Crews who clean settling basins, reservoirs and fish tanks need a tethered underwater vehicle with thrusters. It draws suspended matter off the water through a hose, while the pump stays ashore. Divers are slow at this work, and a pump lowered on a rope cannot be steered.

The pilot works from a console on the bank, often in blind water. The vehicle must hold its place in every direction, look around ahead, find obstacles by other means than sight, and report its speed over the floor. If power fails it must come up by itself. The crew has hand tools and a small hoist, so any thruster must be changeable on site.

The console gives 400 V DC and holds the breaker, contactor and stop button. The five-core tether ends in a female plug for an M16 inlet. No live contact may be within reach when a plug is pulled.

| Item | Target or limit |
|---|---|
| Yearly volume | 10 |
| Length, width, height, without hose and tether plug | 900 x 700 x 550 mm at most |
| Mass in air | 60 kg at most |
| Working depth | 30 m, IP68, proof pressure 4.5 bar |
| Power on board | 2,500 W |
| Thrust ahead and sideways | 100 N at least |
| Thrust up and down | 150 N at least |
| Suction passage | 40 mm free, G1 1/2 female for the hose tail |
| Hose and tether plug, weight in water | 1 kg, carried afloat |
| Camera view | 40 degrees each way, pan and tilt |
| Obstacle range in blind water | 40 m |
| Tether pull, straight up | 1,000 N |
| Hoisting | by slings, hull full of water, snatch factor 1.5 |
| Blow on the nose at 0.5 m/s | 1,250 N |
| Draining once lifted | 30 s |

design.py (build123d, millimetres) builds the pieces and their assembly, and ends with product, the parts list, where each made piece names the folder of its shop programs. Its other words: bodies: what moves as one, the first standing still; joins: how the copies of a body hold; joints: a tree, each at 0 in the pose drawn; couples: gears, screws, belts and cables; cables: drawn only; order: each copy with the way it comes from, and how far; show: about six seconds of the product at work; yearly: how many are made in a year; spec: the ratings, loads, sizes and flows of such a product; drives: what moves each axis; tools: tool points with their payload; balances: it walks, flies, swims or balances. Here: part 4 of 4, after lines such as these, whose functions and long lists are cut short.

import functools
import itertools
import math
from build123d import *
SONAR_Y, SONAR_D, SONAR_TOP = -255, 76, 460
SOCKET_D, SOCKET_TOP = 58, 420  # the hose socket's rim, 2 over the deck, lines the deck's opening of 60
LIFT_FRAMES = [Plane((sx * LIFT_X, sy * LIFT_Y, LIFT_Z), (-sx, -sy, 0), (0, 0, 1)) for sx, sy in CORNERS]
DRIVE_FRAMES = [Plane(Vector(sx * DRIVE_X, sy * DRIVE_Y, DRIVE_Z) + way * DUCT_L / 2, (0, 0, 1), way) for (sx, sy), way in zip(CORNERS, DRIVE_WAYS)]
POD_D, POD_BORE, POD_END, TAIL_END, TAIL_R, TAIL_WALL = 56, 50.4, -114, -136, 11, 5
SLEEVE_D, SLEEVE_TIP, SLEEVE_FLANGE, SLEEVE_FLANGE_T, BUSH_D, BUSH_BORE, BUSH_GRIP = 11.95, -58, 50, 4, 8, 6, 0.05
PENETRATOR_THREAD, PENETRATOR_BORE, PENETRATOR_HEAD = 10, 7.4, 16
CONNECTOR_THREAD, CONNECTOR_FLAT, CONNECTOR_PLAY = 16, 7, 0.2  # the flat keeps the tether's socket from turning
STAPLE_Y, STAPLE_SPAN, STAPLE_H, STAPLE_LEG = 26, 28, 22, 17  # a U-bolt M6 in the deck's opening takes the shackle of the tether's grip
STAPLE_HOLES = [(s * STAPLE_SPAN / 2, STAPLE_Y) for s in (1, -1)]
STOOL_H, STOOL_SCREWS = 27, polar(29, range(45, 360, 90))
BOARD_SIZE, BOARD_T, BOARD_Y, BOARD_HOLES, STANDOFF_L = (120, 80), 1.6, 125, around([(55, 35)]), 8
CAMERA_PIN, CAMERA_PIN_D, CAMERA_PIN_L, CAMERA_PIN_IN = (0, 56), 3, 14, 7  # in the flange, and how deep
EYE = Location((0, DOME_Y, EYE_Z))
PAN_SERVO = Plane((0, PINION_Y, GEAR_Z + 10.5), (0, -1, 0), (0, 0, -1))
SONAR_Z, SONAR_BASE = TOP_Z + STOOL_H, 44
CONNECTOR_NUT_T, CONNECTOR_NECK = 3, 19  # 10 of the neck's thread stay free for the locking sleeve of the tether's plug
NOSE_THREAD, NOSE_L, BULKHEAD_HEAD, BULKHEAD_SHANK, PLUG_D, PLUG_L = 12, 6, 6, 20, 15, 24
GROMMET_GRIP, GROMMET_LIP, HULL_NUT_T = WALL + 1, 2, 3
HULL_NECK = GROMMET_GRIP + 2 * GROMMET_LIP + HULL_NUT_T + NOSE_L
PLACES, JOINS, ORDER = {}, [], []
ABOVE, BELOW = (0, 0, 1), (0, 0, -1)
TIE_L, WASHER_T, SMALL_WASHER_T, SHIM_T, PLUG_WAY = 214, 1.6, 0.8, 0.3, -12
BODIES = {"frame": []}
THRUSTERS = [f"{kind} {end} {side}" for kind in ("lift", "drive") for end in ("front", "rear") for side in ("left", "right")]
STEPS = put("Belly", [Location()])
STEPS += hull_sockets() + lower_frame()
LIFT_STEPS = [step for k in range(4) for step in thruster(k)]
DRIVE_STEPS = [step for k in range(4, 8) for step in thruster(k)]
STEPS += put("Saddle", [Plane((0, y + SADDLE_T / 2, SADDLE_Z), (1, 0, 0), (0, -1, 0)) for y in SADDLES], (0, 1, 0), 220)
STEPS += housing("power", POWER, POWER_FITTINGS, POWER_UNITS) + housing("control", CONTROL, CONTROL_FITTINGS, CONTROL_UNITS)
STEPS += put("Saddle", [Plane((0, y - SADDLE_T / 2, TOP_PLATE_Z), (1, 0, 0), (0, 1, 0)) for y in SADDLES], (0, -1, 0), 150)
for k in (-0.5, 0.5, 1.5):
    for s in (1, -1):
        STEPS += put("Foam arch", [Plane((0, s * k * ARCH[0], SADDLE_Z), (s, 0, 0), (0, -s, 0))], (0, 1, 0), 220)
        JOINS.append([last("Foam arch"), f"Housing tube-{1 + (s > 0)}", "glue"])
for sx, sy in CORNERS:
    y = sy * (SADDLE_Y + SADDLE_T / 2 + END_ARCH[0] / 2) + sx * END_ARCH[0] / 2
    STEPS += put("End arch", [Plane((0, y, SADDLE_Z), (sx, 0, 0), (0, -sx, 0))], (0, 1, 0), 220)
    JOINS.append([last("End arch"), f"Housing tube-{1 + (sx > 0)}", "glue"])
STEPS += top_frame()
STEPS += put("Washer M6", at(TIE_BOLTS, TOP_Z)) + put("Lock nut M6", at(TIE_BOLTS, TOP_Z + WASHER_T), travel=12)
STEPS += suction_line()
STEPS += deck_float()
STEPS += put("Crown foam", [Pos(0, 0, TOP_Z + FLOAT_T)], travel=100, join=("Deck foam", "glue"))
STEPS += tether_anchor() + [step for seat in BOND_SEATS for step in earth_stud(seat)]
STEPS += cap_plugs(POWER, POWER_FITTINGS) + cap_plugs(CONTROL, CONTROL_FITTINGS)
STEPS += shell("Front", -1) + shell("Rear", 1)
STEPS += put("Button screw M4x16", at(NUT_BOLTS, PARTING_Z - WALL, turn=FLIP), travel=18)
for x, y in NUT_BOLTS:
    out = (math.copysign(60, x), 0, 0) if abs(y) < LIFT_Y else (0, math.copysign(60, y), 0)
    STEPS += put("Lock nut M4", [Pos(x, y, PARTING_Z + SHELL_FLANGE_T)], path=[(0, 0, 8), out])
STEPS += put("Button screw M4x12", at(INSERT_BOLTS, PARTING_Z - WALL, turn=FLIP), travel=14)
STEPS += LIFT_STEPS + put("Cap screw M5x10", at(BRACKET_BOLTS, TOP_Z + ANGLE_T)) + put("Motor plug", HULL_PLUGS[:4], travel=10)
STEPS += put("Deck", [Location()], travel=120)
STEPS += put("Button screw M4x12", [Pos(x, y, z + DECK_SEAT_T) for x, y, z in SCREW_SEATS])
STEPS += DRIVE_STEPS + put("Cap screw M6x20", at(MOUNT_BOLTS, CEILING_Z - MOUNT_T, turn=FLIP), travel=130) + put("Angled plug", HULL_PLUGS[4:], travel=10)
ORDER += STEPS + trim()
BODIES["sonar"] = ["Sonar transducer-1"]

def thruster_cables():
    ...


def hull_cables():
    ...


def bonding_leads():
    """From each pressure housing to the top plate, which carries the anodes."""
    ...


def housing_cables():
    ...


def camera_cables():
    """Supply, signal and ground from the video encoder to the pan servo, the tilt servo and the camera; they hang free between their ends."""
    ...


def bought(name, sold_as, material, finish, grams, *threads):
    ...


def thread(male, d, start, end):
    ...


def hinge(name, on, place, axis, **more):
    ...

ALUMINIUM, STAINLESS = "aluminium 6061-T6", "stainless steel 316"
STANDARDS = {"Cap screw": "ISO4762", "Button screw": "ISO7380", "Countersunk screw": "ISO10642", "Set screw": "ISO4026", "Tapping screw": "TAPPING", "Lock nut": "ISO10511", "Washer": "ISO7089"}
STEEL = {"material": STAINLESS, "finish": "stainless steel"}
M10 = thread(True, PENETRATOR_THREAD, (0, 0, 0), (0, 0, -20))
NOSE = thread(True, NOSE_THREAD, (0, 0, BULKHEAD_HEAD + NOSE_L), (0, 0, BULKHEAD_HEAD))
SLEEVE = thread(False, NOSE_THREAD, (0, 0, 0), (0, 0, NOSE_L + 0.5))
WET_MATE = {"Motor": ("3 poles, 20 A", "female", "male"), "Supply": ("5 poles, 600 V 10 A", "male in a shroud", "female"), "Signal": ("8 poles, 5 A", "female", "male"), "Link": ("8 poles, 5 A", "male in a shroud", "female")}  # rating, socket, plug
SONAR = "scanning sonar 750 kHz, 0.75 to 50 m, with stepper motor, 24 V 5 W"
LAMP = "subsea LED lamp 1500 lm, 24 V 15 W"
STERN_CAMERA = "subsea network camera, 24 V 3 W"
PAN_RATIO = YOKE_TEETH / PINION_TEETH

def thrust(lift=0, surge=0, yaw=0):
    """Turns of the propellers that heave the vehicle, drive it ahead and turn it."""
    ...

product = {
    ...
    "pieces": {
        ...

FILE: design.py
        **bought("Video encoder", "network video encoder with two servo outputs and an alarm input, 24 V 4 W", "aluminium", "aluminium", 30),
        **bought("Camera plug", "keyed crimp plug with friction lock, 8 poles, 1 A", "PA6", "white plastic", 0.6),
        **bought("Speed controller", "sensorless brushless speed controller, RS-485, 24 V 30 A", "aluminium", "blue plastic", 30),
        **bought("Fuse block", "distribution block with electronic fuses, 4 x 20 A that are reset over RS-485 and 1 x 5 A that restarts by itself, 24 V", "PA6", "black plastic", 170),
        **bought("Tether junction", "tether filter with surge arrester, blocking diode, bleed resistor and data coupler, 400 V 10 A", "aluminium", "aluminium", 190),
        **bought("Network switch", "Ethernet switch, 5 ports, 24 V 3 W", "aluminium", "dark grey paint", 150),
        **bought("Serial server", "serial device server, 2 ports, 24 V 2 W", "aluminium", "dark grey paint", 90),
        **bought("Tether modem", "two-wire Ethernet modem, 24 V 3 W", "aluminium", "aluminium", 80),
        **bought("Attitude unit", "attitude and heading reference unit, 5 V 0.3 W", "aluminium", "red paint", 15),
        **bought("Converter", "conduction-cooled DC converter with drawer plug, 400 V to 24 V, 2500 W", "aluminium, potted", "aluminium", 820),
        **bought("Drawer socket", "blind-mate drawer socket with floating contacts: 2 x 125 A, 2 x 600 V 15 A and a leading earth", "PBT-GF30 and copper", "black plastic", 130),
        **bought("Leak probe", "leak probe, two contacts, self-adhesive", "ABS", "white plastic", 1),
        **bought("Earth lug", "ring terminal M4 for 1.5 mm2, bent, with teeth that bite through anodising", "tinned copper", "zinc", 1.3),
        **bought("Small earth lug", "ring terminal M3 for 1.5 mm2, bent, with teeth that bite through anodising", "tinned copper", "zinc", 1.3),
        **bought("Toothed washer", "toothed lock washer DIN 6798 A 4.3", STAINLESS, "stainless steel", 0.2),
        **bought("Lamp", LAMP, "aluminium", "dark grey paint", 115),
        **bought("Lamp window", LAMP, "glass", "clear", 3),
        **bought("Stern camera", STERN_CAMERA, "aluminium", "black paint", 85),
        **bought("Stern camera window", STERN_CAMERA, "glass", "clear", 2),
        **bought("Sonar base", SONAR, "aluminium", "#3a3f48 paint", 400, *[thread(False, 3, (x, y, 0), (x, y, 9)) for x, y in STOOL_SCREWS]),
        **bought("Sonar cap", SONAR, "polyurethane", "black plastic", 130),
        **bought("Sonar transducer", SONAR, "piezo ceramic", "brass", 40),
        **bought("Velocity log", "Doppler velocity log 1 MHz, 24 V 4 W", "polyurethane and stainless steel", "#d9854f plastic", 190),
        **bought("Tether connector", "wet-mate bulkhead inlet M16 for a female plug with a locking sleeve, 5 male pins in a shroud, shell on the earth pin, right angle, 600 V 10 A", STAINLESS, "black plastic", 90, thread(True, CONNECTOR_THREAD, (0, 0, CONNECTOR_NECK), (0, 0, 1))),
        **bought("Connector nut", "panel nut M16 x 1.5", STAINLESS, "stainless steel", 5, thread(False, CONNECTOR_THREAD, (0, 0, 0), (0, 0, CONNECTOR_NUT_T))),
        **bought("Tether eye", "U-bolt M6 with collars, legs 28 apart, working load 5 kN", STAINLESS, "stainless steel", 22, *[thread(True, 6, (x, 0, -STAPLE_LEG), (x, 0, -2)) for x, _ in STAPLE_HOLES]),
        **{name: entry for kind, (rating, fixed, free) in WET_MATE.items() for name, entry in (
            bought(f"{kind} socket", f"wet-mate bulkhead socket M10 x 20 with O-ring, nose M12 x 1, {fixed}, {rating}", "aluminium", "red anodised aluminium", 12, M10, NOSE)
            | bought(f"{kind} plug", f"wet-mate cable plug with locking sleeve M12 x 1, {free}, {rating}", "polyurethane", "black rubber", 6, SLEEVE)
        ).items()},
        **bought("Angled plug", f"wet-mate cable plug with locking sleeve M12 x 1, right angle, male, {WET_MATE['Motor'][0]}", "polyurethane", "black rubber", 5, SLEEVE),
        **bought("Hull socket", f"wet-mate panel socket M12 x 1, right angle, female, {WET_MATE['Motor'][0]}", "polyurethane", "black rubber", 11, thread(True, NOSE_THREAD, (0, 0, HULL_NECK), (0, 0, GROMMET_GRIP))),
        **bought("Hull nut", "panel nut M12 x 1", "PA6", "black plastic", 0.7, thread(False, NOSE_THREAD, (0, 0, 0), (0, 0, HULL_NUT_T))),
        **bought("Anode", "zinc disc anode 32 x 12", "zinc", "zinc", 66),
        **bought("Penetrator", "potted cable penetrator M10 x 20 with O-ring", "aluminium", "red anodised aluminium", 9, M10),
        **bought("Pod gland", "cable gland M10 x 5 that squeezes a rubber sleeve on a cable of 6", "aluminium", "#5cb24e anodised aluminium", 7, thread(True, PENETRATOR_THREAD, (0, 0, 0), (0, 0, -TAIL_WALL))),
        **bought("Depth sensor", "pressure sensor 30 bar, M10 with O-ring, 5 V", "stainless steel 316", "stainless steel", 30, M10),
        **bought("Vent plug", "vacuum test plug M10 with O-ring", "aluminium", "blue anodised aluminium", 11, M10),
        **bought("Blank plug", "blank plug M10 with O-ring", "aluminium", "black anodised aluminium", 9, M10),
        **bought("Shim", "shim ring 3 x 4.2 x 0.3", STAINLESS, "stainless steel", 0.02),
        **bought("Tray grommet", "rubber grommet for a 12 mm hole, bore 6, groove 4", "rubber EPDM", "black rubber", 0.9),
        **bought("Belly grommet", "rubber grommet for an 18 mm hole, bore 12, groove 5", "rubber EPDM", "black rubber", 2),
        **bought("Plate grommet", "rubber grommet for a 26 mm hole, bore 18, groove 6", "rubber EPDM", "black rubber", 3.7),
        **bought("Standoff", "brass board pillar M3, 8 high, with a stud of 6", "brass", "brass", 1.78, thread(True, 3, (0, 0, -0.75), (0, 0, -6)), thread(False, 3, (0, 0, STANDOFF_L), (0, 0, 2))),
        "Housing O-ring": {"bought": "ORING 154x3.5", "material": "rubber NBR"},
        "Camera O-ring": {"bought": "ORING 83x2.5", "material": "rubber NBR"},
        "Dome O-ring": {"bought": "ORING 92x2.5", "material": "rubber NBR"},
        "Collar O-ring": {"bought": "ORING 49x2.5", "material": "rubber NBR"},
        "Bearing outer ring": {"bought": "BEARING 683"},
        "Bearing inner ring": {"bought": "BEARING 683"},
        "Insert M4": {"bought": "INSERT M4x8"},
        "Insert M5": {"bought": "INSERT M5x8"},
        "Penetrator nut": {"bought": "ISO4035 M10", **STEEL},
        "Drive pin": {"bought": "ISO2338 2x12", **STEEL},
        "Camera pin": {"bought": f"ISO2338 {CAMERA_PIN_D}x{CAMERA_PIN_L}", **STEEL},
        "Tie rod": {"bought": f"ROD M6x{TIE_L}", **STEEL},
        **{name: {"bought": name.replace(kind, standard), **STEEL} for name in PLACES for kind, standard in STANDARDS.items() if name.startswith(kind)},
    },
    "bodies": BODIES,
    # The drive pins and the camera's pin are m6 in H7, drawn at their nominal size, and their neighbours shut them in
    "joins": JOINS,
    "joints": [
        *[hinge(name, "frame", frame.from_local_coords((0, 0, SLEEVE_TIP)), frame.z_dir) for name, frame in zip(THRUSTERS, LIFT_FRAMES + DRIVE_FRAMES)],
        hinge("yoke", "frame", EYE.position, ABOVE, range=[-45, 45]),
        hinge("camera", "yoke", EYE.position, (1, 0, 0), range=[-45, 45]),
        hinge("pan pinion", "frame", EYE.position + PAN_SERVO.origin, ABOVE),
        hinge("sonar", "frame", (0, SONAR_Y, SONAR_Z + SONAR_BASE), ABOVE),
    ],
    "couples": [{"follows": "pan pinion", "drive": "yoke", "ratio": -PAN_RATIO, "between": ["Pinion-1", "Yoke-1"]}],
    "drives": [
        *[{"joint": name, "by": [f"Stator-{k}", f"Rotor-{k}"], "rated": 0.5, "peak": 0.8, "speed": 3500 * 6} for k, name in enumerate(THRUSTERS, 1)],
        {"joint": "yoke", "by": ["Servo case-2", "Servo output-2"], "rated": 0.1, "peak": 0.25, "speed": 60},
        {"joint": "camera", "by": ["Servo case-1", "Servo output-1"], "rated": 0.07, "peak": 0.2, "speed": 60},
        {"joint": "sonar", "by": ["Sonar base-1", "Sonar transducer-1"], "rated": 0.01, "peak": 0.02, "speed": 120},
    ],
    "tools": [{"on": "Hose socket-1", "at": [0, 0, SOCKET_TOP], "payload_kg": 1}],  # the weight in water of hose tail, hose and tether plug
    "balances": True,  # it swims; ashore it leans on the port collar and the edge of the floor
    # Supply: 400 V DC, 7 A from the console's breaker and contactor down the tether, through its socket and the supply plug to the
    #   junction, and through the drawer socket to the converter. The tether's plug and the supply plug are female, so nothing live
    #   can be touched when they are pulled; the junction's diode keeps the converter's charge off the inlets' pins.
    # Stop: the console's latching stop button and its insulation monitor are wired in the coil circuit of that contactor. They take
    #   the 400 V off tether, socket and vehicle, and need no core, data or software. The vehicle has no contactor and no battery,
    #   and floats up. Besides, the board's watchdog stops the thrusters 1 s after a lost link.
    # Earth: the tether's fifth core, to the shell of its socket, from the junction to a stud of its own on the power housing's cap,
    #   and through the drawer's leading pin to the converter's base. A toothed lug or washer under one screw of each cap joins it
    #   to its tube, and green leads join the three tubes to the top plate. Anodes, spacers, tie rods and posts bear on pads that
    #   are masked in anodising, so housings, anchor and frame are one conductor, earthed and guarded by the anodes.
    # 24 V, 104 A from the drawer socket, by two 10 mm2 pairs to the fuse blocks, whose electronic fuses the console resets; from
    #   these 20 A and the RS-485 bus to each of the eight speed controllers, and three phases of 1.5 mm2 (9 A at full thrust, 18 A
    #   at the peak) from each through a motor socket and a hull socket to its thruster. The bus comes from the link cable to the
    #   lower block (level thrusters), and goes on by a twisted pair through the tray to the upper (upright thrusters), which ends it.
    # 24 V through a 5 A electronic fuse that restarts by itself, the bus, the tether's data pair and the power housing's leak probes go
    #   by the link cable to the control board (2.4 A, fused 3.15 A slow). The board switches the two lamps on the high side (0.6 A
    #   each, with a fast fuse of 1 A each), feeds modem, serial server and switch, and makes 5 V, 0.5 A for its own controller, the
    #   depth sensor, the attitude unit and the leak probes. Its LED is for the bench, where the chassis is drawn out.
    #   Resistors hold its bus driver off while the controller is in reset, and the idle bus high.
    #   Its 24 V leads have JST XH plugs and its 5 V leads JST PH, so that neither goes into a socket of the other.
    # Camera housing, stern camera, sonar and velocity log each have their 24 V from a fast fuse of their own on the board (1 A, 0.04 A2s
    #   against the main fuse's 80). The board's 470 uF clear it within 0.1 ms of a short, so link and thrusters carry on.
    # Leaks: the board reads the two probes of each large housing, the video encoder that of the camera's; on an alarm the console
    #   opens its contactor.
    # The switch reads the sonar, the stern camera and the video encoder, which drives the zoom camera and the pan and tilt servos
    #   at 5 V. The serial server reads the velocity log. Neither passes 24 V on.
    # The tether, the hose and the pump belong to the station ashore and are left out.
    "cables": thruster_cables() + hull_cables() + bonding_leads() + housing_cables() + camera_cables(),
    "order": ORDER,
    "show": [
        {"move": thrust(lift=4) | {"sonar": 180}, "seconds": 1.5, "steady": True},
        {"light": True, "seconds": 0.3},
        {"move": thrust(lift=6, surge=4) | {"sonar": 360, "camera": 40}, "seconds": 1.5, "steady": True},
        {"move": thrust(lift=8, surge=5, yaw=2) | {"sonar": 540, "yoke": 40, "camera": 20}, "seconds": 1.2, "steady": True},
        {"move": thrust(lift=10, surge=7) | {"sonar": 720, "yoke": -40, "camera": -20}, "seconds": 1.5, "steady": True},
    ],
    "spec": {
        "size": [600, 800, 500],
        "grams": 51700,
        "volts": 400,
        "watts": 2500,
        "ip": 68,
        "loads": [{"in": f"{piece}-1", "bar": 4.5} for piece in ("Housing tube", "Camera tube")] + [
            {"on": "Tether eye-1", "newtons": 1000, "way": [0, 0, 1]},
            {"on": "Deck pillar-1", "newtons": 750, "way": [0, 0, 1]},  # two of four slings carry the flooded hull, with a snatch of 1.5
            {"on": "Camera tube-1", "newtons": 1250, "way": [0, 1, 0]},  # a blow on the dome at 0.5 m/s
        ],
        "flows": [{"of": "water", "bar": 1, "in": [0, 0, 5], "out": [0, 0, SOCKET_TOP - 5], "bore": 40}],
        "mates": [["Hose socket-1", "G1 1/2"]],
    },
}
